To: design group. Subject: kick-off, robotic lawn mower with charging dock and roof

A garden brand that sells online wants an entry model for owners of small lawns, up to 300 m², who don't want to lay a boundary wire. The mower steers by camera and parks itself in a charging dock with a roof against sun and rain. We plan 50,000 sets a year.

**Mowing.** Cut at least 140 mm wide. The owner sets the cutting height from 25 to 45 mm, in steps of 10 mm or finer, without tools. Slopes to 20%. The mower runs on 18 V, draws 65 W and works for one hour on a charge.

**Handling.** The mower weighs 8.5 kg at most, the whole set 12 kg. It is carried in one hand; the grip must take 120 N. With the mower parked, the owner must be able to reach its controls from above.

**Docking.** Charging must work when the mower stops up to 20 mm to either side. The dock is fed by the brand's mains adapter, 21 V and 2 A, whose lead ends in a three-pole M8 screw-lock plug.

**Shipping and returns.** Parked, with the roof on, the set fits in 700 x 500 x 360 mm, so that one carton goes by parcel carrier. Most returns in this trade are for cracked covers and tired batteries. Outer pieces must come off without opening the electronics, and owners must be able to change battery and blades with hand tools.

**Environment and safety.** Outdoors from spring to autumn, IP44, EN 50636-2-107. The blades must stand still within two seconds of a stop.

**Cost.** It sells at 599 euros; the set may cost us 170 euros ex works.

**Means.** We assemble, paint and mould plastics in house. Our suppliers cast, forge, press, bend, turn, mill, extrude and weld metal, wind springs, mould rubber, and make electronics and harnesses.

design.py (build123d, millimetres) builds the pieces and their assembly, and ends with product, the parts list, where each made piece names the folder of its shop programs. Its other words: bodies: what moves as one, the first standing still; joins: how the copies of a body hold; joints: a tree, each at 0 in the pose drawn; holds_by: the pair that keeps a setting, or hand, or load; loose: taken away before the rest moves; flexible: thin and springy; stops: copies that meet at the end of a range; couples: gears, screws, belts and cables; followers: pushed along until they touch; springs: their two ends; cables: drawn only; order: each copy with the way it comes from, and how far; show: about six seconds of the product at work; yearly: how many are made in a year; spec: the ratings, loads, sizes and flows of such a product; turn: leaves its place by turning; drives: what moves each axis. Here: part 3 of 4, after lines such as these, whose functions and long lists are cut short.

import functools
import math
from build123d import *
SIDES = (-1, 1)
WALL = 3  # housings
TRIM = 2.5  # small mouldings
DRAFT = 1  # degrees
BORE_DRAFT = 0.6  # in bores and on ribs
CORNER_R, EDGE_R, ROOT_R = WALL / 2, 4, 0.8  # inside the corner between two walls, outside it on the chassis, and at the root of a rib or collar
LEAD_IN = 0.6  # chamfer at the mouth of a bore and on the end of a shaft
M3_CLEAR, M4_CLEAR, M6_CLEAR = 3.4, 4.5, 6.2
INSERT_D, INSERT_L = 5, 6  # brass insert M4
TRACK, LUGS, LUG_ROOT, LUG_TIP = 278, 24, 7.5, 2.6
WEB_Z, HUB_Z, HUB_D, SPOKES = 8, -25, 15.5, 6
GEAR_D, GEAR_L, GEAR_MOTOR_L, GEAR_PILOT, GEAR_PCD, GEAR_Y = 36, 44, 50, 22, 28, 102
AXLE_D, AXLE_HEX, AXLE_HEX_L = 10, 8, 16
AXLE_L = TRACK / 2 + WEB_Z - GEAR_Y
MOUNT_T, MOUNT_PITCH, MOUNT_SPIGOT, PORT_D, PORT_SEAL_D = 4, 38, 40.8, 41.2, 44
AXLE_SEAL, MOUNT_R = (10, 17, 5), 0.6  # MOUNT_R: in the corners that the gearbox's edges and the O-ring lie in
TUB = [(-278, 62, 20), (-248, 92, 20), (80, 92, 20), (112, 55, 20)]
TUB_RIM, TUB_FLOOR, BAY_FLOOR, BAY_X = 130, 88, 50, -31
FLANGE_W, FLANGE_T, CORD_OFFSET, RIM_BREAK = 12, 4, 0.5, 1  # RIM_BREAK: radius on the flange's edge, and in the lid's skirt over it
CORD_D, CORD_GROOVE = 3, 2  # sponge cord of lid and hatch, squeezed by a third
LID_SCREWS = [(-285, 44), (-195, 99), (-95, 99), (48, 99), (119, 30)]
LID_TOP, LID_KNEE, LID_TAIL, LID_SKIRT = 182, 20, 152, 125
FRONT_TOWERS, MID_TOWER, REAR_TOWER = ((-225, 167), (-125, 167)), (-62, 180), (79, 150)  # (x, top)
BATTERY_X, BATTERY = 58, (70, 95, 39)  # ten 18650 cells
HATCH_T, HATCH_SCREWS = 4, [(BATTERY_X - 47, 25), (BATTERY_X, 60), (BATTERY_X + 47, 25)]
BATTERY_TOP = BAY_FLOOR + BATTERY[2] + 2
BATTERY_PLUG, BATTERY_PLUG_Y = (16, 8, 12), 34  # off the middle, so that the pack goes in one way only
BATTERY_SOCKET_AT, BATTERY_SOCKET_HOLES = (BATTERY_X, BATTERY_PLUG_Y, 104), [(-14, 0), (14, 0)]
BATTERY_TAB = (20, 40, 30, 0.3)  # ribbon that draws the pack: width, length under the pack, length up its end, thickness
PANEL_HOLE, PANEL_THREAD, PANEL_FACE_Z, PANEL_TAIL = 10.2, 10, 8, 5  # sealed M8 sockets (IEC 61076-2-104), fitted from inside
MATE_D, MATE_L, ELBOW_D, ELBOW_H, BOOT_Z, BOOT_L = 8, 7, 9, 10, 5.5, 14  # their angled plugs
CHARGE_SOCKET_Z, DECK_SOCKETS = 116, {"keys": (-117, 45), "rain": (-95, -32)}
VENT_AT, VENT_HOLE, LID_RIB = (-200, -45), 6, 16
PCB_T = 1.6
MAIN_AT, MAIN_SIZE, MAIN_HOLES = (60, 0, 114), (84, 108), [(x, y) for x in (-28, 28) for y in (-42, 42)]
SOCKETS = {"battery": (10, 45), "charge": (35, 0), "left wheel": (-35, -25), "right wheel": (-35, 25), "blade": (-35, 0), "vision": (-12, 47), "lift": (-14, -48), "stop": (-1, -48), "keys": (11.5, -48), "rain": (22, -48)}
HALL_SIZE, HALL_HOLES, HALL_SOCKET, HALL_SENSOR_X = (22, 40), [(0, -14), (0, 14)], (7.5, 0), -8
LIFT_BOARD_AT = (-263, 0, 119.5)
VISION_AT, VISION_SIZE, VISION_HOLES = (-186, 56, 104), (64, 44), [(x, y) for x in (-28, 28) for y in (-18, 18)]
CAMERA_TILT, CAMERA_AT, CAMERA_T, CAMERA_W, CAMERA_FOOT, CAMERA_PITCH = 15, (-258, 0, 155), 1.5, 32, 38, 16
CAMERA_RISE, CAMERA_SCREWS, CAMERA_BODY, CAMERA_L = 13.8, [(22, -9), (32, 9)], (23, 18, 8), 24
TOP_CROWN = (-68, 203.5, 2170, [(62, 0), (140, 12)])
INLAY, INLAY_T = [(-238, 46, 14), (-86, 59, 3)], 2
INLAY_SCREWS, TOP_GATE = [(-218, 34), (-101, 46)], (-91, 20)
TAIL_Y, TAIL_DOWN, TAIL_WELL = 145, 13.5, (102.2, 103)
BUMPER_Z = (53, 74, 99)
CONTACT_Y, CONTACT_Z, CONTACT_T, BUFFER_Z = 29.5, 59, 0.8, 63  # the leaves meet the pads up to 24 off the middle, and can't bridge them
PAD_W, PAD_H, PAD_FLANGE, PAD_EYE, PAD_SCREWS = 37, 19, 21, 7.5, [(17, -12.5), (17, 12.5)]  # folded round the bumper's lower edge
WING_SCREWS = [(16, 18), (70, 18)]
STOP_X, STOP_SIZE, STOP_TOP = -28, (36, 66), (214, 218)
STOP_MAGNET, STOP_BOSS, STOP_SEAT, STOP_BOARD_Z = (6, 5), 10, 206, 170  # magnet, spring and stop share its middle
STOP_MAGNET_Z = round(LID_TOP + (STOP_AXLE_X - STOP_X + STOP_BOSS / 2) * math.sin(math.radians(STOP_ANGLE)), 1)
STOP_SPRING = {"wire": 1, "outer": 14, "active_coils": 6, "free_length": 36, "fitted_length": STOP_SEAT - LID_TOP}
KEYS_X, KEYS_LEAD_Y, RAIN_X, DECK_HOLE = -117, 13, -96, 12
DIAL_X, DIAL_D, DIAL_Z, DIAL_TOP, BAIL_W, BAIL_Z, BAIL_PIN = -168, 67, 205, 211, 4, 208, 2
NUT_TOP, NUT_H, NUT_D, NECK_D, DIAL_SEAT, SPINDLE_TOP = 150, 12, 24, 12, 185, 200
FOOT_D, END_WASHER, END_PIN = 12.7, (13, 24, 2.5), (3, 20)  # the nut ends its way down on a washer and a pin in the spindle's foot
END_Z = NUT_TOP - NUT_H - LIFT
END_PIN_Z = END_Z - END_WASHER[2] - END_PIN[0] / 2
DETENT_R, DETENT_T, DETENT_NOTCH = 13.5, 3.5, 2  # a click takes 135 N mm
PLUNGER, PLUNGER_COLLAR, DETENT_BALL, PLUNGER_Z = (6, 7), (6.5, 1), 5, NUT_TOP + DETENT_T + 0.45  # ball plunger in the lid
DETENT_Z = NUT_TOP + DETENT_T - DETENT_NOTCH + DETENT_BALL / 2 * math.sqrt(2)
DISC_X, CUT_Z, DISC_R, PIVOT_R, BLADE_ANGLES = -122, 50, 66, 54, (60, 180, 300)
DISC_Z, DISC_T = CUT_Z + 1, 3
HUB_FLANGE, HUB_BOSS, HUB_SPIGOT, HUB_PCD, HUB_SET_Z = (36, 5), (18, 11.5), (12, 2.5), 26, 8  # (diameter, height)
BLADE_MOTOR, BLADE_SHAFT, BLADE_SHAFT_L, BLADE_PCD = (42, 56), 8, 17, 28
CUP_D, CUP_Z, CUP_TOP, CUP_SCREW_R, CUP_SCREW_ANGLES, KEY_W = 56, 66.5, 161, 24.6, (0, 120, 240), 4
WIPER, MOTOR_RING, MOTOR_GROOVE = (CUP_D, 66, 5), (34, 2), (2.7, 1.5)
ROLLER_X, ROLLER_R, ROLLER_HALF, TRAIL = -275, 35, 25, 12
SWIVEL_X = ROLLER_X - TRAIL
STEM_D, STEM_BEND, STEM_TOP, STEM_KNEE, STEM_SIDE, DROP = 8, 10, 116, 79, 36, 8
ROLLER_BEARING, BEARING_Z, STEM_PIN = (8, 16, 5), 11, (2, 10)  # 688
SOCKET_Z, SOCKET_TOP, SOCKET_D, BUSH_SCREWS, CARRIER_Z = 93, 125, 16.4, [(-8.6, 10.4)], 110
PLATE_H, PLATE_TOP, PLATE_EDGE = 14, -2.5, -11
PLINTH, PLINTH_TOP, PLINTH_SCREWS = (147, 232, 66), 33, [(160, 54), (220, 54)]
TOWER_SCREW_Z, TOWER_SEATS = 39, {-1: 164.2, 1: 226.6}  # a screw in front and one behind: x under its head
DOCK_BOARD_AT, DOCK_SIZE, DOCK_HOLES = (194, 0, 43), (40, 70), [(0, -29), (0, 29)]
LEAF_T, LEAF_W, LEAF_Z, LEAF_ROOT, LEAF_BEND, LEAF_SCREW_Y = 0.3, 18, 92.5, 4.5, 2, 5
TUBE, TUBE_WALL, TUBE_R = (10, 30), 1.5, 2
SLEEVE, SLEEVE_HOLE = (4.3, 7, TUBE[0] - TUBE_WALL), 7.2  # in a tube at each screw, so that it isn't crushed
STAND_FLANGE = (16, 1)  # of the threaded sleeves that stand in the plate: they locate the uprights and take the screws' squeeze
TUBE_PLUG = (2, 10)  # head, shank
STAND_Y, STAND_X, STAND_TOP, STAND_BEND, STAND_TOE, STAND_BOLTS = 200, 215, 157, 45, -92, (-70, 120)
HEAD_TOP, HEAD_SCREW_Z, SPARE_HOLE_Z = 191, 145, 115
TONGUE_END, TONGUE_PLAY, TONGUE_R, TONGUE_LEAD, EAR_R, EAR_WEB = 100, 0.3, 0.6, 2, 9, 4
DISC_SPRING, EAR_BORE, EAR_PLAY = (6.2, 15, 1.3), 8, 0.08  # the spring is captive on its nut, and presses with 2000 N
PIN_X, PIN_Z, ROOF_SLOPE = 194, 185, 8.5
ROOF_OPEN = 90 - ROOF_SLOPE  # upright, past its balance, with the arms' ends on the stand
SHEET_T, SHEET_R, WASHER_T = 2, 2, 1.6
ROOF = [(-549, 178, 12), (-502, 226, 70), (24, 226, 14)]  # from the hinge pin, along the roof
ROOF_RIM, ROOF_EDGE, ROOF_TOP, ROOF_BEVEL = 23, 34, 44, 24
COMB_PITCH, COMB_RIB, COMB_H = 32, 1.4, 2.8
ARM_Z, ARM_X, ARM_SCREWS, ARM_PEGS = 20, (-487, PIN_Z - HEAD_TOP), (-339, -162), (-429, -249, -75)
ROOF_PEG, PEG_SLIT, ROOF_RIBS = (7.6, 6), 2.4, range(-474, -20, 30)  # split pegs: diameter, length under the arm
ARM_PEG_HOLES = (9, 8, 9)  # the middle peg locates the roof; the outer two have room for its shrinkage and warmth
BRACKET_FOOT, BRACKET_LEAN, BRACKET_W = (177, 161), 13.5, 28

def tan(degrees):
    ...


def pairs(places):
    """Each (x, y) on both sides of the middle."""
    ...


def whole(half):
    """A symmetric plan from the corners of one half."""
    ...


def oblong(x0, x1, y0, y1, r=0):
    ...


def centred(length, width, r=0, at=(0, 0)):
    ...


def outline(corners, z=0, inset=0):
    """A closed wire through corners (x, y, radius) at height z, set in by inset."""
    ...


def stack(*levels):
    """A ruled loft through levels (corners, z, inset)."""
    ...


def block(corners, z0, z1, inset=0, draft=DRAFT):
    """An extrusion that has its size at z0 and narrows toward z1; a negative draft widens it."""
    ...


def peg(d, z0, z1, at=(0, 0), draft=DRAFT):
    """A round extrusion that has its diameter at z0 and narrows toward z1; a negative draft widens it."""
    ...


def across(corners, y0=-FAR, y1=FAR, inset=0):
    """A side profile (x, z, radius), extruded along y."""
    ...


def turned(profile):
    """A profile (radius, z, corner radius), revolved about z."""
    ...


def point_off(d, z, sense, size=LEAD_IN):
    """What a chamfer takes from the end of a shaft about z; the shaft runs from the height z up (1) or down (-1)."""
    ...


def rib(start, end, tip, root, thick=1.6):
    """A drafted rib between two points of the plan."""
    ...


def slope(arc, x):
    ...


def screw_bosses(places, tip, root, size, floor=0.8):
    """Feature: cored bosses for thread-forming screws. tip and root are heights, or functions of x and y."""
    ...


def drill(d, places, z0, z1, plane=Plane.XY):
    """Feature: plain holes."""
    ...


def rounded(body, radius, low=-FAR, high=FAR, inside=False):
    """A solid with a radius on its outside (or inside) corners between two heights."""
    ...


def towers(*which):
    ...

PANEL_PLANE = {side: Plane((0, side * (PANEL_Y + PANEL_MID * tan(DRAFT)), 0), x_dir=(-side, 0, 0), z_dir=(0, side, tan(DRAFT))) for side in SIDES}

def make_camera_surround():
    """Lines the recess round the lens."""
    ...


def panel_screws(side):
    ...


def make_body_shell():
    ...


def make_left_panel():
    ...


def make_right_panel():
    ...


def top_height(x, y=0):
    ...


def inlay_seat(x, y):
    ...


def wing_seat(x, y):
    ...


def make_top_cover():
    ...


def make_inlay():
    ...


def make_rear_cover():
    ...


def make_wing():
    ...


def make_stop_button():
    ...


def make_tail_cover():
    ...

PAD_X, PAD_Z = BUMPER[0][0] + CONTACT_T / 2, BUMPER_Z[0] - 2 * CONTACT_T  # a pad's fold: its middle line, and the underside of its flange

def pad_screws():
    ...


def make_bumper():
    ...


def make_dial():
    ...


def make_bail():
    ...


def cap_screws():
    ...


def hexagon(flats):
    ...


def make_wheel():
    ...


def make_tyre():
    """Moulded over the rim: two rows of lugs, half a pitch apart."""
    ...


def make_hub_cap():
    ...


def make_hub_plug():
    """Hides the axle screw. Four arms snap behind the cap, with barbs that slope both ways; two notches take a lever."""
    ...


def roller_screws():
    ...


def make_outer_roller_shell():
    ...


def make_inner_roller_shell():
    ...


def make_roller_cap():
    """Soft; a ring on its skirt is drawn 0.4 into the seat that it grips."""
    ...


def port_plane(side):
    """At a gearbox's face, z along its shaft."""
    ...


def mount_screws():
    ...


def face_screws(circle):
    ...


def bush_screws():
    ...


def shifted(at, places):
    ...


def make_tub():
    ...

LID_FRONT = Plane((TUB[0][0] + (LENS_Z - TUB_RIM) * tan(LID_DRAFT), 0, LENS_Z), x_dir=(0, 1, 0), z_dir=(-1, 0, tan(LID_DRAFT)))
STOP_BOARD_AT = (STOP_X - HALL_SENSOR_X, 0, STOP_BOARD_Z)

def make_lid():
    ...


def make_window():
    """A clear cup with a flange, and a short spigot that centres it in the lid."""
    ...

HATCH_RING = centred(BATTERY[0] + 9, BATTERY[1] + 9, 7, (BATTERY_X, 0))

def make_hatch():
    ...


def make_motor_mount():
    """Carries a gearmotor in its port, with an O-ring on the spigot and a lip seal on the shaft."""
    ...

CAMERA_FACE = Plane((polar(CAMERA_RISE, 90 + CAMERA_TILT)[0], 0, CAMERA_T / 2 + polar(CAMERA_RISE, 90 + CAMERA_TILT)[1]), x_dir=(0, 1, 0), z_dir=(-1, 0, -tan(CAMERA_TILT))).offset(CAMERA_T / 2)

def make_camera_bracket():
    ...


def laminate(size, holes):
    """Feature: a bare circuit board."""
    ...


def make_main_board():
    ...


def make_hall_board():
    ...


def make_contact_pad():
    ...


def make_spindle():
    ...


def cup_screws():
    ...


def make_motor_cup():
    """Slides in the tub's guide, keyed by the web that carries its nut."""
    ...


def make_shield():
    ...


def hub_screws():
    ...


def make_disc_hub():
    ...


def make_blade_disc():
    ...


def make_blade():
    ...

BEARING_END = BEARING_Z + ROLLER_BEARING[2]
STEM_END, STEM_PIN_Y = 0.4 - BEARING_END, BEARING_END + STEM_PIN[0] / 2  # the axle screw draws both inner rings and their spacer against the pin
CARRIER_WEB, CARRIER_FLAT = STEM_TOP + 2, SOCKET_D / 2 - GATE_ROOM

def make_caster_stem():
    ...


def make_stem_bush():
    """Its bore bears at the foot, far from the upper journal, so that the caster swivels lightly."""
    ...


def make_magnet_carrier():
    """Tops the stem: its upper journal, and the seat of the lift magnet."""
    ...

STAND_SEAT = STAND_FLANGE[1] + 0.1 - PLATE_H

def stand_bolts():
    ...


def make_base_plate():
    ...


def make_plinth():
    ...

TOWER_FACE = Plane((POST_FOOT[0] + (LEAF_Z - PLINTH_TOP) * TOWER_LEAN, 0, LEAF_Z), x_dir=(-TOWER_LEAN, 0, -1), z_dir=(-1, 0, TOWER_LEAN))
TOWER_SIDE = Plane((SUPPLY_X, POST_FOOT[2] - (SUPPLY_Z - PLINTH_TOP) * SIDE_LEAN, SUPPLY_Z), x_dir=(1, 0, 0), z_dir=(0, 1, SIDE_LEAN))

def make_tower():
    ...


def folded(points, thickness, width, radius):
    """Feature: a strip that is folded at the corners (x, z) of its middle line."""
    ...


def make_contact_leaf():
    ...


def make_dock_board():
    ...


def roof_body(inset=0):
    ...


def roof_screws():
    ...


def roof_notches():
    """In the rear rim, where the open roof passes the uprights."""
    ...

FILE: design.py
def make_roof():
    under, seat, row = ROOF_TOP - TRIM, ARM_Z + TUBE[0], COMB_PITCH * math.sqrt(3) / 2
    cells = [(ROOF[0][0] + 50 + k * row, (j + k % 2 / 2) * COMB_PITCH) for k in range(18) for j in range(-5, 6 - k % 2)]
    cells = [(x, y) for x, y in cells if x > ROOF[1][0] + 10 or abs(y) < 140]
    sides = [frozenset((round(x + u, 3), round(y + v, 3)) for u, v in side) for x, y in cells for side in zip(hexagon(COMB_PITCH), hexagon(COMB_PITCH)[1:] + hexagon(COMB_PITCH))]
    border = Wire([Edge.make_line(*side) for side in sides if sides.count(side) == 1])
    comb = Face(outline([tuple(edge @ 0)[:2] for edge in border.order_edges()], under, -COMB_RIB / 2), [outline([(x + u, y + v) for u, v in hexagon(COMB_PITCH - COMB_RIB)], under) for x, y in cells])
    with BuildPart() as roof:
        add(roof_body())
        add([rounded(roof_body(TRIM), CORNER_R, ROOF_RIM), *roof_notches()], mode=Mode.SUBTRACT)
        for side in SIDES:  # a ribbed seat for each arm
            inner = side * (STAND_Y - TUBE[1] / 2 + 3)
            add([rib((ARM_X[0], inner), (ARM_X[1] - 10, inner), seat, under + 0.5, 1.4), *(rib((x, inner), (x, side * (ROOF[-1][1] - 2)), seat, ROOF_TOP, 1.3) & roof_body(1) for x in ROOF_RIBS)])
        d, reach = ROOF_PEG
        for x, y in pairs([(x, STAND_Y) for x in ARM_PEGS]):
            add([peg(d, ARM_Z, under + 0.5, (x, y), -BORE_DRAFT), peg(d, ARM_Z, ARM_Z - reach, (x, y), 8)])
            add([block(centred(PEG_SLIT, 2 * d, 0, (x, y)), seat, ARM_Z - reach - 1, draft=-DRAFT), peg(d - 4, under - 1, ARM_Z - reach - 1, (x, y), -BORE_DRAFT)], mode=Mode.SUBTRACT)
        screw_bosses(roof_screws(), seat, under + 0.5, (10, 4.4), 1.6)
        drill(INSERT_D, roof_screws(), seat, seat + INSERT_L)
        add(Solid.extrude(comb, (0, 0, -COMB_H)))  # honeycomb
    return roof.part


def tube_section(plane):
    size = centred(*TUBE, TUBE_R)
    return plane * Face(outline(size), [outline(size, 0, TUBE_WALL)])


def make_roof_arm():
    with BuildPart() as arm:
        extrude(tube_section(Plane((ARM_X[0], 0, ARM_Z + TUBE[0] / 2), x_dir=(0, 0, 1), z_dir=(1, 0, 0))), ARM_X[1] - ARM_X[0])
        drill(M4_CLEAR, [(x, 0) for x in ARM_SCREWS], ARM_Z - 1, ARM_Z + TUBE[0] + 1)
        drill(SLEEVE_HOLE, [(x, 0) for x in ARM_SCREWS], ARM_Z + TUBE[0] / 2, ARM_Z + TUBE[0] + 1)
        for x, d in zip(ARM_PEGS, ARM_PEG_HOLES):
            drill(d, [(x, 0)], ARM_Z - 1, ARM_Z + TUBE[0] + 1)
    return arm.part


LEG_Z = PLATE_EDGE + TUBE[0] / 2


def make_upright():
    with BuildPart() as upright:
        with BuildLine(Plane.XZ) as path:
            FilletPolyline((STAND_TOE, LEG_Z), (STAND_X, LEG_Z), (STAND_X, STAND_TOP), radius=STAND_BEND)
        sweep(tube_section(Plane((STAND_TOE, 0, LEG_Z), x_dir=(0, 0, 1), z_dir=(1, 0, 0))), path.line)
        drill(M4_CLEAR, [(x, 0) for x in STAND_BOLTS], LEG_Z - TUBE[0], LEG_Z + TUBE[0])
        drill(SLEEVE_HOLE, [(x, 0) for x in STAND_BOLTS], LEG_Z - TUBE[0], LEG_Z)
        drill(M4_CLEAR, [(0, HEAD_SCREW_Z), (0, SPARE_HOLE_Z)], STAND_X - TUBE[0], STAND_X, Plane.YZ)
    return upright.part


STAND_FRONT = STAND_X - TUBE[0] / 2
PIN_REACH, EAR_W, TONGUE_T = STAND_FRONT - PIN_X, BRACKET_W - 2 * (SHEET_T + WASHER_T) - EAR_PLAY, TUBE[0] - 2 * TUBE_WALL - TONGUE_PLAY
TONGUE_W = TUBE[1] - 2 * TUBE_WALL - TONGUE_PLAY


def both_ways(corners, y0, y1, draft=DRAFT):
    """A side profile (x, z, radius), extruded from y0 to y1 and from -y0 to -y1, with draft."""
    return [Plane.XZ * block(corners, side * y0, side * y1, draft=draft) for side in SIDES]


def head_pockets(reach=0):
    """Core the cap out from behind, on each side of a rib."""
    floor, low, high = PIN_REACH + WALL, STAND_TOP - PIN_Z + WALL, HEAD_TOP - PIN_Z - WALL
    return [Plane.YZ * block(oblong(*sorted((side * EAR_WEB / 2, side * (TUBE[1] / 2 - WALL))), low, high, 2), floor, PIN_REACH + TUBE[0] + 1 + reach, draft=-3) for side in SIDES]


@functools.cache
def hinge_head_body():
    """From the hinge pin: a cap on the upright, a tongue down in it, and an ear that reaches forward."""
    seat, top, front, end = STAND_TOP - PIN_Z, HEAD_TOP - PIN_Z, PIN_REACH + TUBE_WALL, TONGUE_END - PIN_Z
    tongue = oblong(front, front + TONGUE_T, -TONGUE_W / 2, TONGUE_W / 2, TONGUE_R)
    with BuildPart() as body:
        add(both_ways(oblong(PIN_REACH, PIN_REACH + TUBE[0], seat, top, 0.8), 0, TUBE[1] / 2))
        add(stack((tongue, end, 0.4), (tongue, end + TONGUE_LEAD), (tongue, seat + 2)))  # flat, so that it bears in the tube's corners
        add(both_ways(oblong(0, 2 * PIN_REACH, end - 5, end), 0, TUBE[1] / 2, -1.5), mode=Mode.SUBTRACT)
        add(both_ways([(front, top - 1, 0), (-EAR_R, EAR_R + 2, EAR_R - 0.3), (-EAR_R, -EAR_R, EAR_R - 0.3), (front, -EAR_R, 0)], 0, EAR_W / 2))
        add(both_ways(oblong(EAR_R - 2.5, PIN_REACH - 0.4, WALL - EAR_R, top - WALL, 1.5), EAR_WEB / 2, EAR_W, -2) + head_pockets(), mode=Mode.SUBTRACT)
    return body.part


def make_hinge_head():
    with BuildPart() as head:
        add(hinge_head_body())
        drill(EAR_BORE, [(0, 0)], -EAR_W, EAR_W, Plane.XZ)
        drill(4, [(0, HEAD_SCREW_Z - PIN_Z)], PIN_REACH, PIN_REACH + TUBE[0], Plane.YZ)  # M4
    return head.part


BRACKET_PLANE = Plane((BRACKET_FOOT[0], 0, BRACKET_FOOT[1]), x_dir=(-tan(BRACKET_LEAN), 0, 1), z_dir=(1, 0, tan(BRACKET_LEAN)))
ROOF_PLACE = Pos(PIN_X, 0, PIN_Z) * Rot(0, ROOF_SLOPE, 0)


def on_bracket(point):
    local = BRACKET_PLANE.to_local_coords(Vector(point))
    return round(local.X, 2), round(local.Z, 2)


def under_arm(x, z=ARM_Z):
    return on_bracket((ROOF_PLACE * Pos(x, 0, z)).position)


# The bracket is a folded channel with its web on z = 0. A cheek's corners (x, z, radius) run from the foot, up the hinge head, round the pin and along the arm.
FOLD, BRACKET_PIN, HEAD_FACE = SHEET_R + SHEET_T, on_bracket((PIN_X, 0, PIN_Z)), STAND_FRONT + (BRACKET_W / 2 - SHEET_T) * tan(DRAFT)
BRACKET_CHEEK = [(0, FOLD + 1, 0), (*on_bracket((HEAD_FACE, 0, BRACKET_FOOT[1])), 1), (*on_bracket((HEAD_FACE, 0, PIN_Z + (PIN_REACH - 0.6) * tan(ROOF_OPEN / 2))), PIN_REACH + 1),
                 (*under_arm(ARM_X[1] - 2, PIN_REACH - 0.6), 1.5), (*under_arm(ARM_X[1] - 4), 1), (*under_arm(-26), 0)]


def make_roof_bracket():
    half, high = BRACKET_W / 2, 60
    section = [(-half, high, 0), (-half, 0, FOLD), (half, 0, FOLD), (half, high, 0), (half - SHEET_T, high, 0), (half - SHEET_T, SHEET_T, SHEET_R), (SHEET_T - half, SHEET_T, SHEET_R), (SHEET_T - half, high, 0)]
    with BuildPart() as bracket:
        add(Plane.YZ * block(section, -high, high, draft=0))
        add(across([(0, -1, 0), *BRACKET_CHEEK, (BRACKET_CHEEK[-1][0], -1, 0)]), mode=Mode.INTERSECT)
        drill(M6_CLEAR, [BRACKET_PIN], -BRACKET_W, BRACKET_W, Plane.XZ)
    return bracket.part


# ---- Springs and bought parts ----

def coil(wire, outer, fitted_length, **_):
    """Feature: a compression spring as fitted."""
    add(peg(outer, 0, fitted_length, draft=0).cut(peg(outer - 2 * wire, 0, fitted_length, draft=0)))


def make_stop_spring():
    with BuildPart() as spring:
        coil(**STOP_SPRING)
    return spring.part


def screw(d, length, head, high, tip, socket=0):
    """A pan or button head on z = 0 and its shank down -z; tip is (length, diameter) of the point."""
    with BuildPart() as part:
        add(turned([(0, -length), (tip[1] / 2, -length), (d / 2, tip[0] - length), (d / 2, 0), (head / 2, 0), (head / 2, high * (0.15 if socket else 0.5)), (head * 0.42, high * (0.55 if socket else 0.85)), (head * 0.27, high), (0, high)]))
        with BuildSketch(Plane.XY.offset(high)):
            if socket:
                RegularPolygon(socket / 2, 6, major_radius=False)
            else:
                Rectangle(head * 0.5, d * 0.22)
                Rectangle(d * 0.22, head * 0.5)
        extrude(amount=-0.55 * high, mode=Mode.SUBTRACT)
    return part.part


@functools.cache
def tapping_screw(d, length):
    return screw(d, length, round(1.9 * d, 1), round(0.83 * d, 2), (0.8 * d, 0.2 * d))


@functools.cache
def pan_screw(d, length):
    return screw(d, length, *{3: (5.6, 2.4), 4: (8, 3.1)}[d], (0.12 * d, 0.77 * d))


@functools.cache
def button_screw(length):
    return screw(4, length, 7.6, 2.2, (0.44, 3.1), 2.5)


def make_stem_screw():
    """Socket head screw ISO 4762 M4 x 12."""
    with BuildPart() as part:
        add(turned([(0, -12), (1.55, -12), (2, -11.5), (2, 0), (3.5, 0), (3.5, 3.6), (3.15, 4), (0, 4)]))
        add(block(hexagon(3), 4, 1.8, draft=0), mode=Mode.SUBTRACT)
    return part.part


def make_flanged_screw():
    with BuildPart() as part:
        add([button_screw(8), peg(9.4, 0, 0.8, draft=0)])
    return part.part


def sleeve(bore, outside, length, z=0):
    with BuildPart() as part:
        with BuildSketch(Plane.XY.offset(z)):
            Circle(outside / 2)
            if bore:
                Circle(bore / 2, mode=Mode.SUBTRACT)
        extrude(amount=length)
    return part.part


def nut(d, flats, high, collar=0):
    with BuildPart() as part:
        add(block(hexagon(flats), 0, high, draft=0))
        if collar:
            add(peg(0.94 * flats, high, high + collar, draft=15))
        drill(d, [(0, 0)], 0, high + collar)
    return part.part


def o_ring(bore, cord):
    with BuildPart() as ring:
        Torus((bore + cord) / 2, cord / 2)
    return ring.part


def cord_ring(plan, inset, cord):
    """Round sealing cord, spliced into a ring that follows a plan."""
    path = outline(plan, cord / 2, inset)
    with BuildPart() as ring:
        with BuildSketch(Plane(path @ 0, z_dir=path % 0)):
            Circle(cord / 2)
        sweep(path=path)
    return ring.part


def lip_seal(bore, outside, width, oversize=0, grip=0.15):
    """Open toward +z; the lip is drawn a little into its shaft."""
    r, wide = bore / 2, (outside + oversize) / 2
    with BuildPart() as seal:
        add(turned([(r + 0.8, 0), (wide, 0), (wide, width), (wide - 1.2, width), (wide - 1.2, 1.4), (r + 1.8, 1.4), (r + 1.2, width - 0.8), (r + 0.3, width - 0.8), (r - grip, width - 1.8)]))
    return seal.part


def make_panel_socket():
    """Its flange, with the sealing ring in it, lies on the inside of a wall at z = 0."""
    r, floor = MATE_D / 2 + 0.05, PANEL_FACE_Z - MATE_L
    with BuildPart() as socket:
        with BuildSketch(Plane.XZ):
            Polygon((0, -PANEL_TAIL), (PANEL_THREAD / 2, -PANEL_TAIL), (PANEL_THREAD / 2, -2), (6.5, -2), (6.5, 0), (PANEL_THREAD / 2, 0), (PANEL_THREAD / 2, PANEL_FACE_Z - 0.4), (PANEL_THREAD / 2 - 0.4, PANEL_FACE_Z),
                    (r, PANEL_FACE_Z), (r, floor + 3), (r + 0.4, floor + 2.6), (r + 0.4, floor + 1.4), (r, floor + 1.4), (r, floor), (0, floor), align=None)
        revolve(axis=Axis.Z)
    return socket.part


def make_angled_plug():
    """Its collar lies on the socket's face at z = 0, a bead snaps into the socket, and the lead leaves along x."""
    r = MATE_D / 2
    with BuildPart() as plug:
        add(turned([(0, 0.1 - MATE_L), (r - 0.4, 0.1 - MATE_L), (r, 0.5 - MATE_L), (r, 1.5 - MATE_L), (r + 0.4, 2.3 - MATE_L), (r + 0.4, 2.6 - MATE_L), (r, 3 - MATE_L), (r, 0), (ELBOW_D / 2, 0), (ELBOW_D / 2, ELBOW_H, 2), (0, ELBOW_H)]))
        add(Plane.YZ * peg(6.4, 0, BOOT_L, (0, BOOT_Z), 3))
    return plug.part


def make_gearmotor_case():
    with BuildPart() as case:
        add(turned([(0, -GEAR_L - GEAR_MOTOR_L), (GEAR_D / 2 - 0.3, -GEAR_L - GEAR_MOTOR_L, 2), (GEAR_D / 2 - 0.3, -GEAR_L - 4), (GEAR_D / 2 - 1, -GEAR_L - 4), (GEAR_D / 2 - 1, -GEAR_L), (GEAR_D / 2, -GEAR_L), (GEAR_D / 2, 0, 0.5), (GEAR_PILOT / 2, 0), (GEAR_PILOT / 2, 2, 0.4), (0, 2)]))
        drill(AXLE_D + 0.04, [(0, 0)], -14, 2)
        drill(3, face_screws(GEAR_PCD), -8, 0)
    return case.part


def make_gearmotor_shaft():
    with BuildPart() as shaft:
        add(turned([(0, -14), (AXLE_D / 2, -14), (AXLE_D / 2, AXLE_L - AXLE_HEX_L - 1), (AXLE_D / 2 - 0.5, AXLE_L - AXLE_HEX_L - 0.5), (0, AXLE_L - AXLE_HEX_L - 0.5)]))
        add(block(hexagon(AXLE_HEX), AXLE_L - AXLE_HEX_L - 1, AXLE_L, draft=0))
        add(point_off(AXLE_HEX, AXLE_L, -1), mode=Mode.SUBTRACT)
        drill(4, [(0, 0)], AXLE_L - 12, AXLE_L)
    return shaft.part


def make_blade_motor_case():
    d, length = BLADE_MOTOR
    with BuildPart() as case:
        add(turned([(0, -2), (8, -2, 0.4), (8, 0), (d / 2, 0, 0.5), (d / 2, 8), (d / 2 - 0.6, 8), (d / 2 - 0.6, length - 10), (d / 2, length - 10), (d / 2, length, 2), (0, length)]))
        drill(BLADE_SHAFT + 0.04, [(0, 0)], -2, length - 6)
        drill(3, face_screws(BLADE_PCD), 0, 7)
    return case.part


SHAFT_FLAT = BLADE_SHAFT / 2 - 0.7


def make_blade_motor_shaft():
    flat = DISC_Z + DISC_T + HUB_SET_Z - CUP_Z - WALL
    with BuildPart() as shaft:
        add(peg(BLADE_SHAFT - 0.02, -BLADE_SHAFT_L, BLADE_MOTOR[1] - 6, draft=0))
        add(block(oblong(SHAFT_FLAT, BLADE_SHAFT, -5, 5), flat - 2.5, flat + 2.5, draft=0), mode=Mode.SUBTRACT)  # closed at both ends, so that the set screw also carries the disc
    return shaft.part


def make_set_screw():
    with BuildPart() as part:
        add(turned([(0, -5), (1.55, -5), (2, -4.5), (2, 0), (0, 0)]))
        add(block(hexagon(2), 0, -2, draft=0), mode=Mode.SUBTRACT)
    return part.part


def make_blade_screw():
    shoulder = DISC_Z - CUT_Z
    with BuildPart() as part:
        add(turned([(0, -INSERT_L), (1.6, -INSERT_L), (2, 0.5 - INSERT_L), (2, 0), (3, 0), (3, shoulder), (5.5, shoulder), (5.5, shoulder + 1), (3, shoulder + 2.6), (0, shoulder + 2.6)]))
        add(block(hexagon(2.5), shoulder + 3, shoulder + 0.6, draft=0), mode=Mode.SUBTRACT)
    return part.part


def make_stand_sleeve():
    """Its flange ends at z = 0; its end bears on the inside of the tube's upper wall."""
    (flange, thick), d, length = STAND_FLANGE, SLEEVE[1], PLATE_EDGE + SLEEVE[2] - STAND_SEAT
    with BuildPart() as part:
        add(turned([(0, -thick), (flange / 2, -thick), (flange / 2, 0), (d / 2, 0), (d / 2, length - LEAD_IN), (d / 2 - LEAD_IN, length), (0, length)]))
        drill(4, [(0, 0)], -thick, length)
    return part.part


def make_friction_washer():
    """A spigot holds it in the hinge head's ear; its bevel leads the bracket on."""
    with BuildPart() as washer:
        add(turned([(0, -4), (EAR_BORE / 2 - 0.3, -4), (EAR_BORE / 2 + 0.05, -3.5), (EAR_BORE / 2 + 0.05, 0), (EAR_R, 0), (EAR_R, WASHER_T / 2), (EAR_R - 1.2, WASHER_T), (0, WASHER_T)]))
        drill(M6_CLEAR, [(0, 0)], -4, WASHER_T)
    return washer.part


def make_tube_plug():
    """Its head stands on the tube's end at z = 0."""
    (head, shank), size = TUBE_PLUG, centred(*TUBE, TUBE_R)
    with BuildPart() as plug:
        add([stack((size, 0), (size, head - 0.6), (size, head, 0.6)), stack((size, 0, TUBE_WALL - 0.02), (size, 1 - shank, TUBE_WALL - 0.02), (size, -shank, TUBE_WALL + 0.5))])
        add(block(size, 0, -shank, TUBE_WALL + 1.2, 0), mode=Mode.SUBTRACT)
    return plug.part


def make_hinge_bolt():
    with BuildPart() as part:
        add(turned([(0, -40), (2.4, -40), (3, -39.4), (3, 0), (7.5, 0), (7.5, 1.4), (6.5, 2), (0, 2)]))
        add(block(hexagon(4), 2, -0.6, draft=0), mode=Mode.SUBTRACT)
    return part.part


def make_buffer():
    with BuildPart() as buffer:
        add(peg(16, 0, -8, draft=9))
    return buffer.part


def spring_pin(d, length):
    """As fitted, about its middle."""
    with BuildPart() as pin:
        Cylinder(d / 2, length)
        chamfer(pin.edges().filter_by(GeomType.CIRCLE), 0.21 * d, 0.1 * d)
        Cylinder(0.3 * d, length, mode=Mode.SUBTRACT)
        with Locations((0, -d / 2, 0)):
            Box(0.12 * d, d, length, mode=Mode.SUBTRACT)
    return pin.part


def make_plunger_body():
    """The face of its collar is z = 0; its spring stays undrawn."""
    (d, length), (collar, thick) = PLUNGER, PLUNGER_COLLAR
    with BuildPart() as body:
        add(turned([(0, 0), (collar / 2, 0), (collar / 2, thick), (d / 2, thick), (d / 2, length - LEAD_IN), (d / 2 - LEAD_IN / 2, length), (0, length)]))
        drill(DETENT_BALL + 0.1, [(0, 0)], 0.2, length - 0.5)
        drill(DETENT_BALL - 0.25, [(0, 0)], 0, 0.2)
    return body.part


def make_ball():
    with BuildPart() as ball:
        Sphere(DETENT_BALL / 2)
    return ball.part


def make_battery():
    """Two layers of five cells in their sleeve, under the protection board."""
    length, width, high = BATTERY
    with BuildPart() as pack:
        with BuildSketch(Plane.YZ):
            with Locations((0, 18.6)):
                with GridLocations(width / 5, 18.6, 5, 2):
                    Circle(9.3)
                Rectangle(width - 8, 30)
        extrude(amount=length / 2 - 2, both=True)
        add([block(oblong(*sorted((side * (length / 2 - 2.5), side * length / 2)), 2.5 - width / 2, width / 2 - 2.5, 1), 0, high, draft=0) for side in SIDES] + [block(centred(length - 2, width - 12, 1), 36, high, draft=0)])
        plug, top = centred(*BATTERY_PLUG[:2], 1.5, (0, BATTERY_PLUG_Y)), high + BATTERY_PLUG[2]
        add(stack((plug, high - 1), (plug, top - 1.5), (plug, top, 0.8)))
    return pack.part


def make_battery_tab():
    """Stuck to the pack's end, at x = 0, and folded under it."""
    width, under, up, thick = BATTERY_TAB
    with BuildPart() as tab:
        folded([(-under, -0.5), (thick / 2, -0.5), (thick / 2, up)], thick, width, thick)
    return tab.part

def make_battery_socket():
    """Its flange stands on z = 0; the pack's plug comes up into its funnel from below."""
    plug, funnel = centred(*BATTERY_PLUG[:2], 1.5), BATTERY_TOP + WALL + 0.5 - BATTERY_SOCKET_AT[2]
    with BuildPart() as socket:
        add([block(plug, funnel, 3, -1.5, 0), block(centred(36, BATTERY_PLUG[1] + 3, 2), 0, 2, draft=0)])
        add(stack((plug, funnel, -1), (plug, funnel + 1.5, -0.1), (plug, BAY_FLOOR + BATTERY[2] + BATTERY_PLUG[2] + 1 - BATTERY_SOCKET_AT[2], -0.02)), mode=Mode.SUBTRACT)
        drill(3.2, BATTERY_SOCKET_HOLES, 0, 2)
    return socket.part


def pad(length, width, thick, r):
    with BuildPart() as part:
        with BuildSketch():
            RectangleRounded(length, width, r)
        extrude(amount=thick)
    return part.part


def make_vision_module():
    length, width = VISION_SIZE
    with BuildPart() as module:
        laminate(VISION_SIZE, VISION_HOLES)
        add([block(centred(36, 32), PCB_T, 6, draft=0), *(block(centred(4, 18, 0, (side * (length / 2 - 4), 0)), PCB_T, 6, draft=0) for side in SIDES)])
        add([block(centred(36, 1.4, 0, (0, y * 5.1)), 6, 24, draft=0) for y in range(-3, 4)])
    return module.part


def make_camera():
    (width, high, deep), front = CAMERA_BODY, CAMERA_L + 0.5
    with BuildPart() as camera:
        add([block(centred(width, high, 2), 0, deep, draft=0), turned([(0, deep), (6, deep), (6, front - 5), (7, front - 5), (7, front - 0.5), (5, front - 0.5), (4, front - 1.5), (0, front - 1)])])
        drill(3, [(side * CAMERA_PITCH / 2, 0) for side in SIDES], 0, 6)
    return camera.part


def make_keypad():
    with BuildPart() as keypad:
        add(block(centred(20, 84, 4), 0, 0.6, draft=0))
        add([peg(13, 0.6, 1, (0, y), 45) for y in (-26, 0, 26)])
    return keypad.part


def make_rain_sensor():
    """Two electrodes stand in a well that holds the drops."""
    with BuildPart() as sensor:
        add([block(centred(DECK_HOLE + 3, 28, 3), 0, 0.8, draft=5), block(centred(10, 26, 2), 0, 4.2, draft=5), peg(DECK_HOLE - 0.2, 0, -4, draft=0)])
        add(block(centred(7, 22, 1), 4.2, 2, draft=5), mode=Mode.SUBTRACT)
        add([peg(4, 2, 4, (0, side * 5), 10) for side in SIDES])
    return sensor.part


def make_ring_terminal():
    with BuildPart() as terminal:
        add([peg(5.8, 0, 0.8, draft=0), block(oblong(0, 7, -1.5, 1.5), 0, 0.8, draft=0), Plane.YZ * peg(4, 5.5, 14, (0, 2.2), 0)])
        drill(3.2, [(0, 0)], 0, 0.8)
    return terminal.part


# ---- Places ----

UP, DOWN, AHEAD, ASTERN = (0, 0, 1), (0, 0, -1), (-1, 0, 0), (1, 0, 0)
DOCKED = Pos(0, 0, PLATE_H)  # the mower and the dock stand on the top of the base plate
OVER = Rot(180, 0, 0)
CUTTER, SWIVEL, DIAL = (DOCKED * Pos(x, 0, 0) for x in (DISC_X, SWIVEL_X, DIAL_X))
ROLLER = DOCKED * Pos(ROLLER_X, 0, ROLLER_R) * Rot(90, 0, 0)
ROOF_FRAME, CAMERA_FRAME = DOCKED * ROOF_PLACE, DOCKED * Pos(*CAMERA_AT)
PORTS = [DOCKED * port_plane(side).location for side in SIDES]
WHEELS = [port * Pos(0, 0, TRACK / 2 - GEAR_Y) for port in PORTS]
STANDS = [DOCKED * Pos(0, side * STAND_Y, 0) for side in SIDES]
PINS = [DOCKED * Plane((PIN_X, side * STAND_Y, PIN_Z), x_dir=(1, 0, 0), z_dir=(0, side, 0)).location for side in SIDES]
PADS = [DOCKED * Pos(PAD_X + 0.02, side * CONTACT_Y, PAD_Z) * Rot(0, 0, 180) for side in SIDES]  # minus on the left, plus on the right
LEAVES = [DOCKED * Pos(0, side * CONTACT_Y, 0) * TOWER_FACE.location for side in SIDES]  # each faces the pad of its own pole
LEAF_SCREWS = [place * Pos(0, side * LEAF_SCREW_Y, 0) for place in LEAVES for side in SIDES]
TAGS = [place * Pos(PAD_EYE, 0, CONTACT_T) for place in PADS] + [place * Pos(0, 0, -WALL) * OVER for place in LEAF_SCREWS[::3]]
BLADES = [CUTTER * Rot(0, 0, angle) * Pos(PIVOT_R, 0, 0) for angle in BLADE_ANGLES]
HALL_BOARDS = [DOCKED * Pos(*LIFT_BOARD_AT), DOCKED * Pos(*STOP_BOARD_AT)]
BULKHEADS = {"Keys": DOCKED * Pos(*DECK_SOCKETS["keys"], LID_TOP - WALL) * Rot(0, 0, -90), "Rain": DOCKED * Pos(*DECK_SOCKETS["rain"], LID_TOP - WALL) * Rot(0, 0, 90),
             "Charge": DOCKED * Pos(TUB[-1][0] - WALL - (TUB_RIM + WALL / 2 - CHARGE_SOCKET_Z) * tan(DRAFT), 0, CHARGE_SOCKET_Z) * Rot(0, 90 + DRAFT, 0) * Rot(0, 0, 90), "Supply": DOCKED * TOWER_SIDE.offset(-WALL).location}
ELBOWS = {name: BULKHEADS[name] * Pos(0, 0, PANEL_FACE_Z) for name in ("Keys", "Rain", "Charge")}
TUBE_ENDS = [place * end * Rot(0, -90, 0) for end in (Pos(STAND_TOE, 0, LEG_Z), ROOF_PLACE * Pos(ARM_X[0], 0, ARM_Z + TUBE[0] / 2)) for place in STANDS]


def sunk(places, z, frame=DOCKED):
    """Screws that go down from the height z."""
    return [frame * Pos(x, y, z(x, y) if callable(z) else z) for x, y in places]


def raised(places, z, frame=DOCKED):
    """Screws that go up from the height z."""
    return [place * OVER for place in sunk(places, z, frame)]


def on_inlay(x):
    return DOCKED * Pos(x, 0, top_height(x) + INLAY_T) * Rot(0, slope(TOP_CROWN, x), 0)


def spot(frame, x=0, y=0, z=0):
    return [round(v, 3) for v in (frame * Pos(x, y, z)).position]


def way(frame, sense=1):
    return [round(sense * (b - a), 5) for a, b in zip(frame.position, (frame * Pos(0, 0, 1)).position)]


if __name__ == "__main__":
    st29, st35, st35_long, st42 = tapping_screw(2.9, 9.5), tapping_screw(3.5, 13), tapping_screw(3.5, 16), tapping_screw(4.2, 16)
    wheel, tyre, hub_cap, hub_plug, mount = make_wheel(), make_tyre(), make_hub_cap(), make_hub_plug(), make_motor_mount()
    gear_case, gear_shaft, blade, blade_screw, hall_board = make_gearmotor_case(), make_gearmotor_shaft(), make_blade(), make_blade_screw(), make_hall_board()
    upright, arm, bracket, head, leaf, contact = make_upright(), make_roof_arm(), make_roof_bracket(), make_hinge_head(), make_contact_leaf(), make_contact_pad()
    insert, terminal, panel_socket, angled_plug = sleeve(4, INSERT_D, INSERT_L, -INSERT_L), make_ring_terminal(), make_panel_socket(), make_angled_plug()
    contact_nut, stand_sleeve, friction_washer, tube_plug = nut(3, 5.5, 2.4, 1.6), make_stand_sleeve(), make_friction_washer(), make_tube_plug()
    bearing_seats = [ROLLER * turn * Pos(0, 0, BEARING_Z) for turn in (Pos(), OVER)]
    assembly = Compound(children=[
        DOCKED * make_base_plate(),  # Base plate-1
        DOCKED * make_plinth(),  # Tower plinth-1
        *[place * st35 for place in raised(pairs(PLINTH_SCREWS), PLATE_TOP - WALL)],  # Plinth screw
        DOCKED * Pos(*DOCK_BOARD_AT) * make_dock_board(),  # Dock board-1
        *[place * st29 for place in sunk(shifted(DOCK_BOARD_AT, DOCK_HOLES), DOCK_BOARD_AT[2] + PCB_T)],  # Dock board screw
        DOCKED * make_tower(),  # Tower-1
        *[DOCKED * Pos(x, 0, TOWER_SCREW_Z) * Rot(0, 90 * end, 0) * st29 for end, x in TOWER_SEATS.items()],  # Tower screw
        DOCKED * TOWER_FACE.location * Pos(LEAF_Z - BUFFER_Z, 0, 0) * OVER * make_buffer(),  # Dock buffer-1
        *[place * leaf for place in LEAVES],  # Contact leaf
        *[place * contact for place in PADS],  # Contact pad
        *[place * st29 for place in raised(pad_screws(), PAD_Z)],  # Pad screw
        *[place * Pos(PAD_EYE, 0, 0) * OVER * pan_screw(3, 8) for place in PADS],  # Terminal screw
        *[place * Pos(0, 0, LEAF_T) * pan_screw(3, 10) for place in LEAF_SCREWS],  # Leaf screw
        *[place * terminal for place in TAGS],  # Ring terminal
        *[place * Pos(0, 0, 0.8) * contact_nut for place in TAGS],  # Contact nut
        *[place * Pos(0, 0, -WALL) * OVER * contact_nut for place in LEAF_SCREWS[1:3]],  # Leaf nut
        BULKHEADS["Supply"] * panel_socket,  # Supply socket-1
        *[place * Pos(0, 0, WALL) * nut(PANEL_THREAD, 12, 2.5) for place in BULKHEADS.values()],  # Socket nut
        *[place * upright for place in STANDS],  # Upright
        *[place * tube_plug for place in TUBE_ENDS],  # Tube plug
        *[place * stand_sleeve for place in sunk(stand_bolts(), STAND_SEAT)],  # Stand sleeve
        *[place * button_screw(10) for place in sunk(stand_bolts(), PLATE_EDGE + TUBE[0])],  # Stand screw
        *[place * Pos(PIN_X, 0, PIN_Z) * head for place in STANDS],  # Hinge head
        *[place * Pos(STAND_FRONT, 0, HEAD_SCREW_Z) * Rot(0, -90, 0) * button_screw(8) for place in STANDS],  # Head screw
        *[place * turn * Pos(0, 0, EAR_W / 2) * friction_washer for place in PINS for turn in (Pos(), OVER)],  # Friction washer
        *[place * Pos(0, 0, BRACKET_W / 2) * make_hinge_bolt() for place in PINS],  # Hinge bolt
        *[place * OVER * Pos(0, 0, BRACKET_W / 2) * sleeve(*DISC_SPRING) for place in PINS],  # Hinge spring
        *[place * OVER * Pos(0, 0, BRACKET_W / 2 + DISC_SPRING[2]) * nut(6, 10, 5.2, 1.8) for place in PINS],  # Hinge nut
        *[place * BRACKET_PLANE.location * bracket for place in STANDS],  # Roof bracket
        *[place * ROOF_PLACE * arm for place in STANDS],  # Roof arm
        *[place * sleeve(*SLEEVE) for place in raised(roof_screws(), ARM_Z + TUBE[0], ROOF_FRAME)],  # Arm sleeve
        ROOF_FRAME * make_roof(),  # Roof-1
        *[place * insert for place in raised(roof_screws(), ARM_Z + TUBE[0], ROOF_FRAME)],  # Roof insert
        *[place * button_screw(16) for place in raised(roof_screws(), ARM_Z, ROOF_FRAME)],  # Roof screw
        DOCKED * make_tub(),  # Chassis tub-1
        DOCKED * Pos(0, 0, TUB_RIM - CORD_GROOVE) * cord_ring(whole(TUB), -CORD_OFFSET, CORD_D),  # Lid gasket-1
        DOCKED * make_lid(),  # Chassis lid-1
        *[place * st35_long for place in raised(pairs(LID_SCREWS), TUB_RIM - FLANGE_T)],  # Lid screw
        BULKHEADS["Keys"] * panel_socket,  # Keys socket-1
        ELBOWS["Keys"] * angled_plug,  # Keys plug-1
        BULKHEADS["Rain"] * panel_socket,  # Rain socket-1
        ELBOWS["Rain"] * angled_plug,  # Rain plug-1
        BULKHEADS["Charge"] * panel_socket,  # Charge socket-1
        ELBOWS["Charge"] * angled_plug,  # Charge plug-1
        DOCKED * Pos(*VENT_AT, LID_TOP) * sleeve(0, 2 * VENT_HOLE, 0.3),  # Vent-1
        DOCKED * Pos(*BATTERY_SOCKET_AT) * make_battery_socket(),  # Battery socket-1
        *[place * st29 for place in sunk(shifted(BATTERY_SOCKET_AT, BATTERY_SOCKET_HOLES), BATTERY_SOCKET_AT[2] + 2)],  # Socket screw
        DOCKED * Pos(BATTERY_X, 0, BAY_FLOOR) * make_battery(),  # Battery-1
        DOCKED * Pos(BATTERY_X, -8, BAY_FLOOR + BATTERY[2]) * pad(56, 60, 3, 3),  # Battery pad-1
        DOCKED * Pos(BATTERY_X + BATTERY[0] / 2, 0, BAY_FLOOR) * make_battery_tab(),  # Battery tab-1
        DOCKED * make_hatch(),  # Battery hatch-1
        DOCKED * Pos(0, 0, BAY_FLOOR - CORD_GROOVE) * cord_ring(HATCH_RING, 0, CORD_D),  # Hatch gasket-1
        *[place * st35 for place in raised(pairs(HATCH_SCREWS), BAY_FLOOR - HATCH_T)],  # Hatch screw
        DOCKED * Pos(*MAIN_AT) * make_main_board(),  # Main board-1
        *[place * st29 for place in sunk(shifted(MAIN_AT, MAIN_HOLES), MAIN_AT[2] + PCB_T)],  # Main board screw
        *[place * hall_board for place in HALL_BOARDS],  # Hall board
        *[place * st29 for place in sunk(HALL_HOLES, PCB_T, HALL_BOARDS[0]) + raised(HALL_HOLES, 0, HALL_BOARDS[1])],  # Hall board screw
        DOCKED * Pos(*VISION_AT) * make_vision_module(),  # Vision module-1
        *[place * st29 for place in sunk(shifted(VISION_AT, VISION_HOLES), VISION_AT[2] + PCB_T)],  # Vision screw
        CAMERA_FRAME * make_camera_bracket(),  # Camera bracket-1
        *[place * st35 for place in raised(CAMERA_SCREWS, 0, CAMERA_FRAME)],  # Bracket screw
        CAMERA_FRAME * CAMERA_FACE.location * make_camera(),  # Camera-1
        *[place * pan_screw(3, 6) for place in raised([(side * CAMERA_PITCH / 2, 0) for side in SIDES], -CAMERA_T, CAMERA_FRAME * CAMERA_FACE.location)],  # Camera screw
        DOCKED * LID_FRONT.location * make_window(),  # Camera window-1
        *[port * mount for port in PORTS],  # Motor mount
        *[port * gear_case for port in PORTS],  # Gearmotor
        *[port * gear_shaft for port in PORTS],  # Gearmotor shaft
        *[place * pan_screw(3, 10) for port in PORTS for place in sunk(face_screws(GEAR_PCD), MOUNT_T, port)],  # Gearmotor screw
        *[port * Pos(0, 0, MOUNT_T + 0.5) * lip_seal(*AXLE_SEAL, 0.3) for port in PORTS],  # Axle seal
        *[port * Pos(0, 0, -1.5) * o_ring(40, 2) for port in PORTS],  # Port O-ring
        *[place * tapping_screw(2.9, 13) for port in PORTS for place in sunk(mount_screws(), MOUNT_T, port)],  # Mount screw
        *[place * wheel for place in WHEELS],  # Wheel
        *[place * tyre for place in WHEELS],  # Tyre
        *[place * hub_cap for place in WHEELS],  # Hub cap
        *[place * st29 for frame in WHEELS for place in raised(cap_screws(), WEB_Z, frame)],  # Cap screw
        *[place * Pos(0, 0, WEB_Z + WALL) * sleeve(4.3, 9, 0.8) for place in WHEELS],  # Axle washer
        *[place * Pos(0, 0, WEB_Z + WALL + 0.8) * pan_screw(4, 12) for place in WHEELS],  # Axle screw
        *[place * hub_plug for place in WHEELS],  # Hub plug
        SWIVEL * make_caster_stem(),  # Caster stem-1
        SWIVEL * Pos(TRAIL, STEM_PIN_Y, ROLLER_R) * Rot(0, 90, 0) * Rot(0, 0, 180) * spring_pin(*STEM_PIN),  # Stem pin-1
        SWIVEL * make_stem_bush(),  # Stem bush-1
        *[place * st29 for place in raised(bush_screws(), SOCKET_Z - WALL)],  # Bush screw
        SWIVEL * make_magnet_carrier(),  # Magnet carrier-1
        SWIVEL * Pos(0, 0, CARRIER_WEB) * sleeve(4, 12, 3),  # Lift magnet-1
        SWIVEL * Pos(0, 0, CARRIER_WEB + 3) * make_stem_screw(),  # Stem screw-1
        ROLLER * make_outer_roller_shell(),  # Outer roller shell-1
        ROLLER * OVER * make_inner_roller_shell(),  # Inner roller shell-1
        *[place * st29 for place in sunk(roller_screws(), TRIM, ROLLER)],  # Roller screw
        *[place * sleeve(ROLLER_BEARING[0], 10.6, ROLLER_BEARING[2]) for place in bearing_seats],  # Bearing inner ring
        *[place * sleeve(10.8, *ROLLER_BEARING[1:]) for place in bearing_seats],  # Bearing outer ring
        ROLLER * sleeve(STEM_D + 0.2, 10, 2 * BEARING_Z, -BEARING_Z),  # Bearing spacer-1
        ROLLER * Pos(0, 0, BEARING_END) * make_flanged_screw(),  # Roller axle screw-1
        ROLLER * make_roller_cap(),  # Roller cap-1
        CUTTER * Pos(0, 0, TUB_FLOOR) * OVER * lip_seal(*WIPER, grip=0.4),  # Cup wiper-1
        CUTTER * make_motor_cup(),  # Motor cup-1
        CUTTER * Pos(0, 0, CUP_Z + WALL - MOTOR_GROOVE[1] + MOTOR_RING[1] / 2) * o_ring(*MOTOR_RING),  # Motor O-ring-1
        CUTTER * Pos(0, 0, CUP_Z + WALL) * make_blade_motor_case(),  # Blade motor-1
        CUTTER * Pos(0, 0, CUP_Z + WALL) * make_blade_motor_shaft(),  # Blade motor shaft-1
        *[place * pan_screw(3, 8) for place in raised(face_screws(BLADE_PCD), CUP_Z, CUTTER)],  # Blade motor screw
        CUTTER * make_shield(),  # Blade shield-1
        *[place * st29 for place in raised(cup_screws(), CUP_Z - TRIM, CUTTER)],  # Shield screw
        CUTTER * Pos(0, 0, DISC_Z + DISC_T) * make_disc_hub(),  # Disc hub-1
        CUTTER * Pos(SHAFT_FLAT + 5, 0, DISC_Z + DISC_T + HUB_SET_Z) * Rot(0, 90, 0) * make_set_screw(),  # Hub set screw-1
        CUTTER * Pos(0, 0, DISC_Z) * make_blade_disc(),  # Blade disc-1
        *[place * button_screw(8) for place in raised(hub_screws(), DISC_Z, CUTTER)],  # Disc screw
        *[place * Pos(0, 0, DISC_Z) * OVER * insert for place in BLADES],  # Disc insert
        *[place * Pos(0, 0, CUT_Z) * blade for place in BLADES],  # Blade
        *[place * Pos(0, 0, DISC_Z) * OVER * blade_screw for place in BLADES],  # Blade screw
        DIAL * make_spindle(),  # Height spindle-1
        DIAL * Pos(0, 0, END_Z - END_WASHER[2]) * sleeve(*END_WASHER),  # End washer-1
        DIAL * Pos(0, 0, END_PIN_Z) * Rot(0, 90, 0) * spring_pin(*END_PIN),  # End pin-1
        DIAL * Pos(-DETENT_R, 0, DETENT_Z) * make_ball(),  # Detent ball-1
        DIAL * Pos(-DETENT_R, 0, PLUNGER_Z) * make_plunger_body(),  # Detent plunger-1
        DIAL * Pos(0, 0, DIAL_SEAT - 2.2) * o_ring(NECK_D, 2),  # Spindle O-ring-1
        DIAL * make_dial(),  # Height dial-1
        DIAL * Pos(0, 0, SPINDLE_TOP + TRIM) * st35,  # Dial screw-1
        DIAL * make_bail(),  # Dial bail-1
        *[DIAL * Pos(0, side * (DIAL_D / 2 - 5.5), BAIL_Z) * Rot(-90 * side, 0, 0) * spring_pin(BAIL_PIN, 10) for side in SIDES],  # Bail pin
        DOCKED * make_body_shell(),  # Body shell-1
        DOCKED * make_camera_surround(),  # Camera surround-1
        DOCKED * PANEL_PLANE[-1].location * make_left_panel(),  # Left panel-1
        DOCKED * PANEL_PLANE[1].location * make_right_panel(),  # Right panel-1
        *[DOCKED * Plane(at, z_dir=-PANEL_PLANE[side].z_dir).location * st29 for side in SIDES for at in panel_screws(side)],  # Panel screw
        DOCKED * make_top_cover(),  # Top cover-1
        *[place * st35_long for place in raised(towers(*FRONT_TOWERS), FRONT_TOWERS[0][1] - WALL)],  # Top cover screw
        DOCKED * make_inlay(),  # Top inlay-1
        *[place * st29 for place in raised(pairs(INLAY_SCREWS), lambda x, y: inlay_seat(x, y) - TRIM)],  # Inlay screw
        on_inlay(KEYS_X) * make_keypad(),  # Keypad-1
        on_inlay(RAIN_X) * make_rain_sensor(),  # Rain sensor-1
        DOCKED * make_tail_cover(),  # Tail cover-1
        DOCKED * make_bumper(),  # Tail bumper-1
        *[place * st35 for place in sunk(pairs([TAIL_WELL]), BUMPER_Z[2] + 2)],  # Bumper screw
        DOCKED * make_rear_cover(),  # Rear cover-1
        *[place * st35_long for tower in (MID_TOWER, REAR_TOWER) for place in raised(towers(tower), tower[1] - WALL)],  # Rear cover screw
        DOCKED * make_wing(),  # Tail wing-1
        *[place * st42 for place in raised(pairs(WING_SCREWS), lambda x, y: wing_seat(x, y) - TRIM)],  # Wing screw
        DOCKED * make_stop_button(),  # Stop button-1
        DOCKED * Pos(STOP_X, 0, STOP_MAGNET_Z) * sleeve(0, *STOP_MAGNET),  # Stop magnet-1
        DOCKED * Pos(STOP_X, 0, LID_TOP) * make_stop_spring(),  # Stop spring-1
    ])


def copies(name, *numbers):
    """copies("Pin", 3) is Pin-1 to Pin-3; copies("Pin", 4, 6) is Pin-4 to Pin-6."""
    return [f"{name}-{k}" for k in range(numbers[0] if numbers[1:] else 1, numbers[-1] + 1)]


def made(name, material, finish):
    return {name: {"folder": name.lower().replace(" ", "_"), "material": material, "finish": finish}}


def stainless(standard, *names, finish="stainless steel"):
    return {name: {"bought": standard, "material": "stainless steel A2", "finish": finish} for name in names}


def unit(name, material, finish, grams, **more):
    return {"bought": name, "material": material, "finish": finish, "grams": grams, **more}


def tapped(d, places, z0, z1, male=False):
    return [{"male": male, "d": d, "pitch": {3: 0.5, 4: 0.7, 6: 1, 10: 0.75}[d], "from": [x, y, z0], "to": [x, y, z1]} for x, y in places]


def patched(name, d, length, grams):
    """A screw with a locking patch on its thread, for what turns or shakes."""
    return unit(f"{name}, with locking patch", "stainless steel A2", "stainless steel", grams, threads=tapped(d, [(0, 0)], 0, -length, True))


def slotted_pin(d, length, shear, grams):
    return unit(f"slotted spring pin ISO 8752 {d} x {length}, heavy duty, {shear} kN", "spring steel", "oiled spring steel", grams, flexible=True)


def sealed_socket(kind):
    return unit(f"circular connector M8, {kind}, panel, rear mount, IP67, with sealing ring and potted leads", "brass, nickel plated", "nickel", 5, threads=tapped(PANEL_THREAD, [(0, 0)], 0, PANEL_FACE_Z, True))


def put(names, side=UP, travel=40):
    return {"put": [names] if isinstance(names, str) else names, "from": list(side), "travel": travel}


def group(name, first, *steps):
    return {"group": name, "steps": [{"put": [first] if isinstance(first, str) else first}, *steps]}


def members(steps):
    return [name for step in steps for name in (members(step["steps"]) if "steps" in step else step["put"]) if name[0] != "@"]


def cable(d, *through, finish="black rubber"):
    """through: (body, point, direction), or (point, direction) on the chassis; points from the mower's origin."""
    through = [entry if isinstance(entry[0], str) else ("chassis", *entry) for entry in through]
    return {"d": d, "finish": finish, "through": [[body, spot(DOCKED, *point), list(heading)] for body, point, heading in through]}


def twin(d, socket, pins, *through, apart=0.6, toward=(1, 1, 1)):
    """A black and a red core, side by side along one way on the chassis, to two pins of a socket on the main board."""
    beside = [Vector(heading).cross(Vector(toward)).cross(Vector(heading)).normalized() * apart for _, heading in through]
    return [cable(d, *((tuple(Vector(point) + step * side), heading) for (point, heading), step in zip(through, beside)), *plugged(socket, pin), finish=colour) for side, pin, colour in zip(SIDES, pins, ("black rubber", "red rubber"))]


def plugged(name, dx=0):
    """The last stretch of a lead, down into its socket on the main board."""
    x, y = shifted(MAIN_AT, [SOCKETS[name]])[0]
    return ((x + dx, y, MAIN_AT[2] + 12), DOWN), ((x + dx, y, MAIN_AT[2] + PCB_T), DOWN)


def off_dock(frame, x=0, y=0, z=0):
    return spot(DOCKED.inverse() * frame, x, y, z)


DARK, BLACK, SILVER, BLUE, RED = "#3d3f43 plastic", "#1b1c1e plastic", "#c6cbd1 paint", "#2f7fdc plastic", "#d8102c plastic"
GEARMOTOR = "brushless planetary gear motor 36 mm, 18 V 16 W, 139:1, 35 rpm, 2.5 N m, with driver, Hall sensors and output ball bearings"
CUTTER_MOTOR = "brushless motor 42 mm, 18 V 40 W, 3200 rpm, 0.12 N m, with Hall sensors and two sealed ball bearings"
ROLLER_BEARINGS = "sealed ball bearing 688-2RS, 8 x 16 x 5, stainless"
PLUNGER_UNIT = "press-in ball plunger 6 x 7, knurled, ball 5, stroke 1.6, stainless, 6 to 12 N"
SPRUNG_NUT = "lock nut M6 with captive conical spring washer 15 x 1.2, 2000 N"
POLES = {"Keys": "5 pins, 30 V, 3 A", "Rain": "3 pins, 60 V, 3 A", "Charge": "4 pins, two to a pole, 30 V, 3 A each"}  # no plug fits another's socket
LEFT, RIGHT = (0, -1, 0), (0, 1, 0)
OUTWARD = {1: LEFT, 2: RIGHT}
INWARD = {1: RIGHT, 2: LEFT}


def pad_steps(k):
    return [group(f"pad {k}", f"Contact pad-{k}", put(f"Terminal screw-{k}", DOWN, 15), put(f"Ring terminal-{k}", UP, 25), put(f"Contact nut-{k}", UP, 25)), put(f"@pad {k}", (round(tan(DRAFT), 4), 0, -1)), put([f"Pad screw-{k}", f"Pad screw-{k + 2}"], DOWN)]


def leaf_steps(k):
    out, inward = way(LEAVES[0]), way(LEAVES[0], -1)
    return [put(f"Contact leaf-{k}", out), put(copies("Leaf screw", 2 * k - 1, 2 * k), out, 15), put(f"Ring terminal-{k + 2}", inward, 9), put([f"Contact nut-{k + 2}", f"Leaf nut-{k}"], inward, 9)]


def socket_steps(name):
    frame = BULKHEADS[name]
    return [put(f"{name} socket-1", way(frame, -1), 12), put(f"Socket nut-{list(BULKHEADS).index(name) + 1}", way(frame), 15)]


def drive_steps(k):
    out, inward = OUTWARD[k], INWARD[k]
    return [group(f"drive {k}", f"Motor mount-{k}", put(f"Port O-ring-{k}", inward), put([f"Gearmotor-{k}", f"Gearmotor shaft-{k}"], inward, 70), put(copies("Gearmotor screw", 4 * k - 3, 4 * k), out), put(f"Axle seal-{k}", out, 60)),
            put(f"@drive {k}", out, 120), put(copies("Mount screw", 4 * k - 3, 4 * k), out)]


def wheel_steps(k):
    out = OUTWARD[k]
    return [group(f"wheel {k}", f"Wheel-{k}", {"put": [f"Tyre-{k}"], "in_place": "poured"}, put(f"Hub cap-{k}", out), put(copies("Cap screw", 3 * k - 2, 3 * k), INWARD[k])),
            put(f"@wheel {k}", out, 70), put(f"Axle washer-{k}", out), put(f"Axle screw-{k}", out), put(f"Hub plug-{k}", out)]
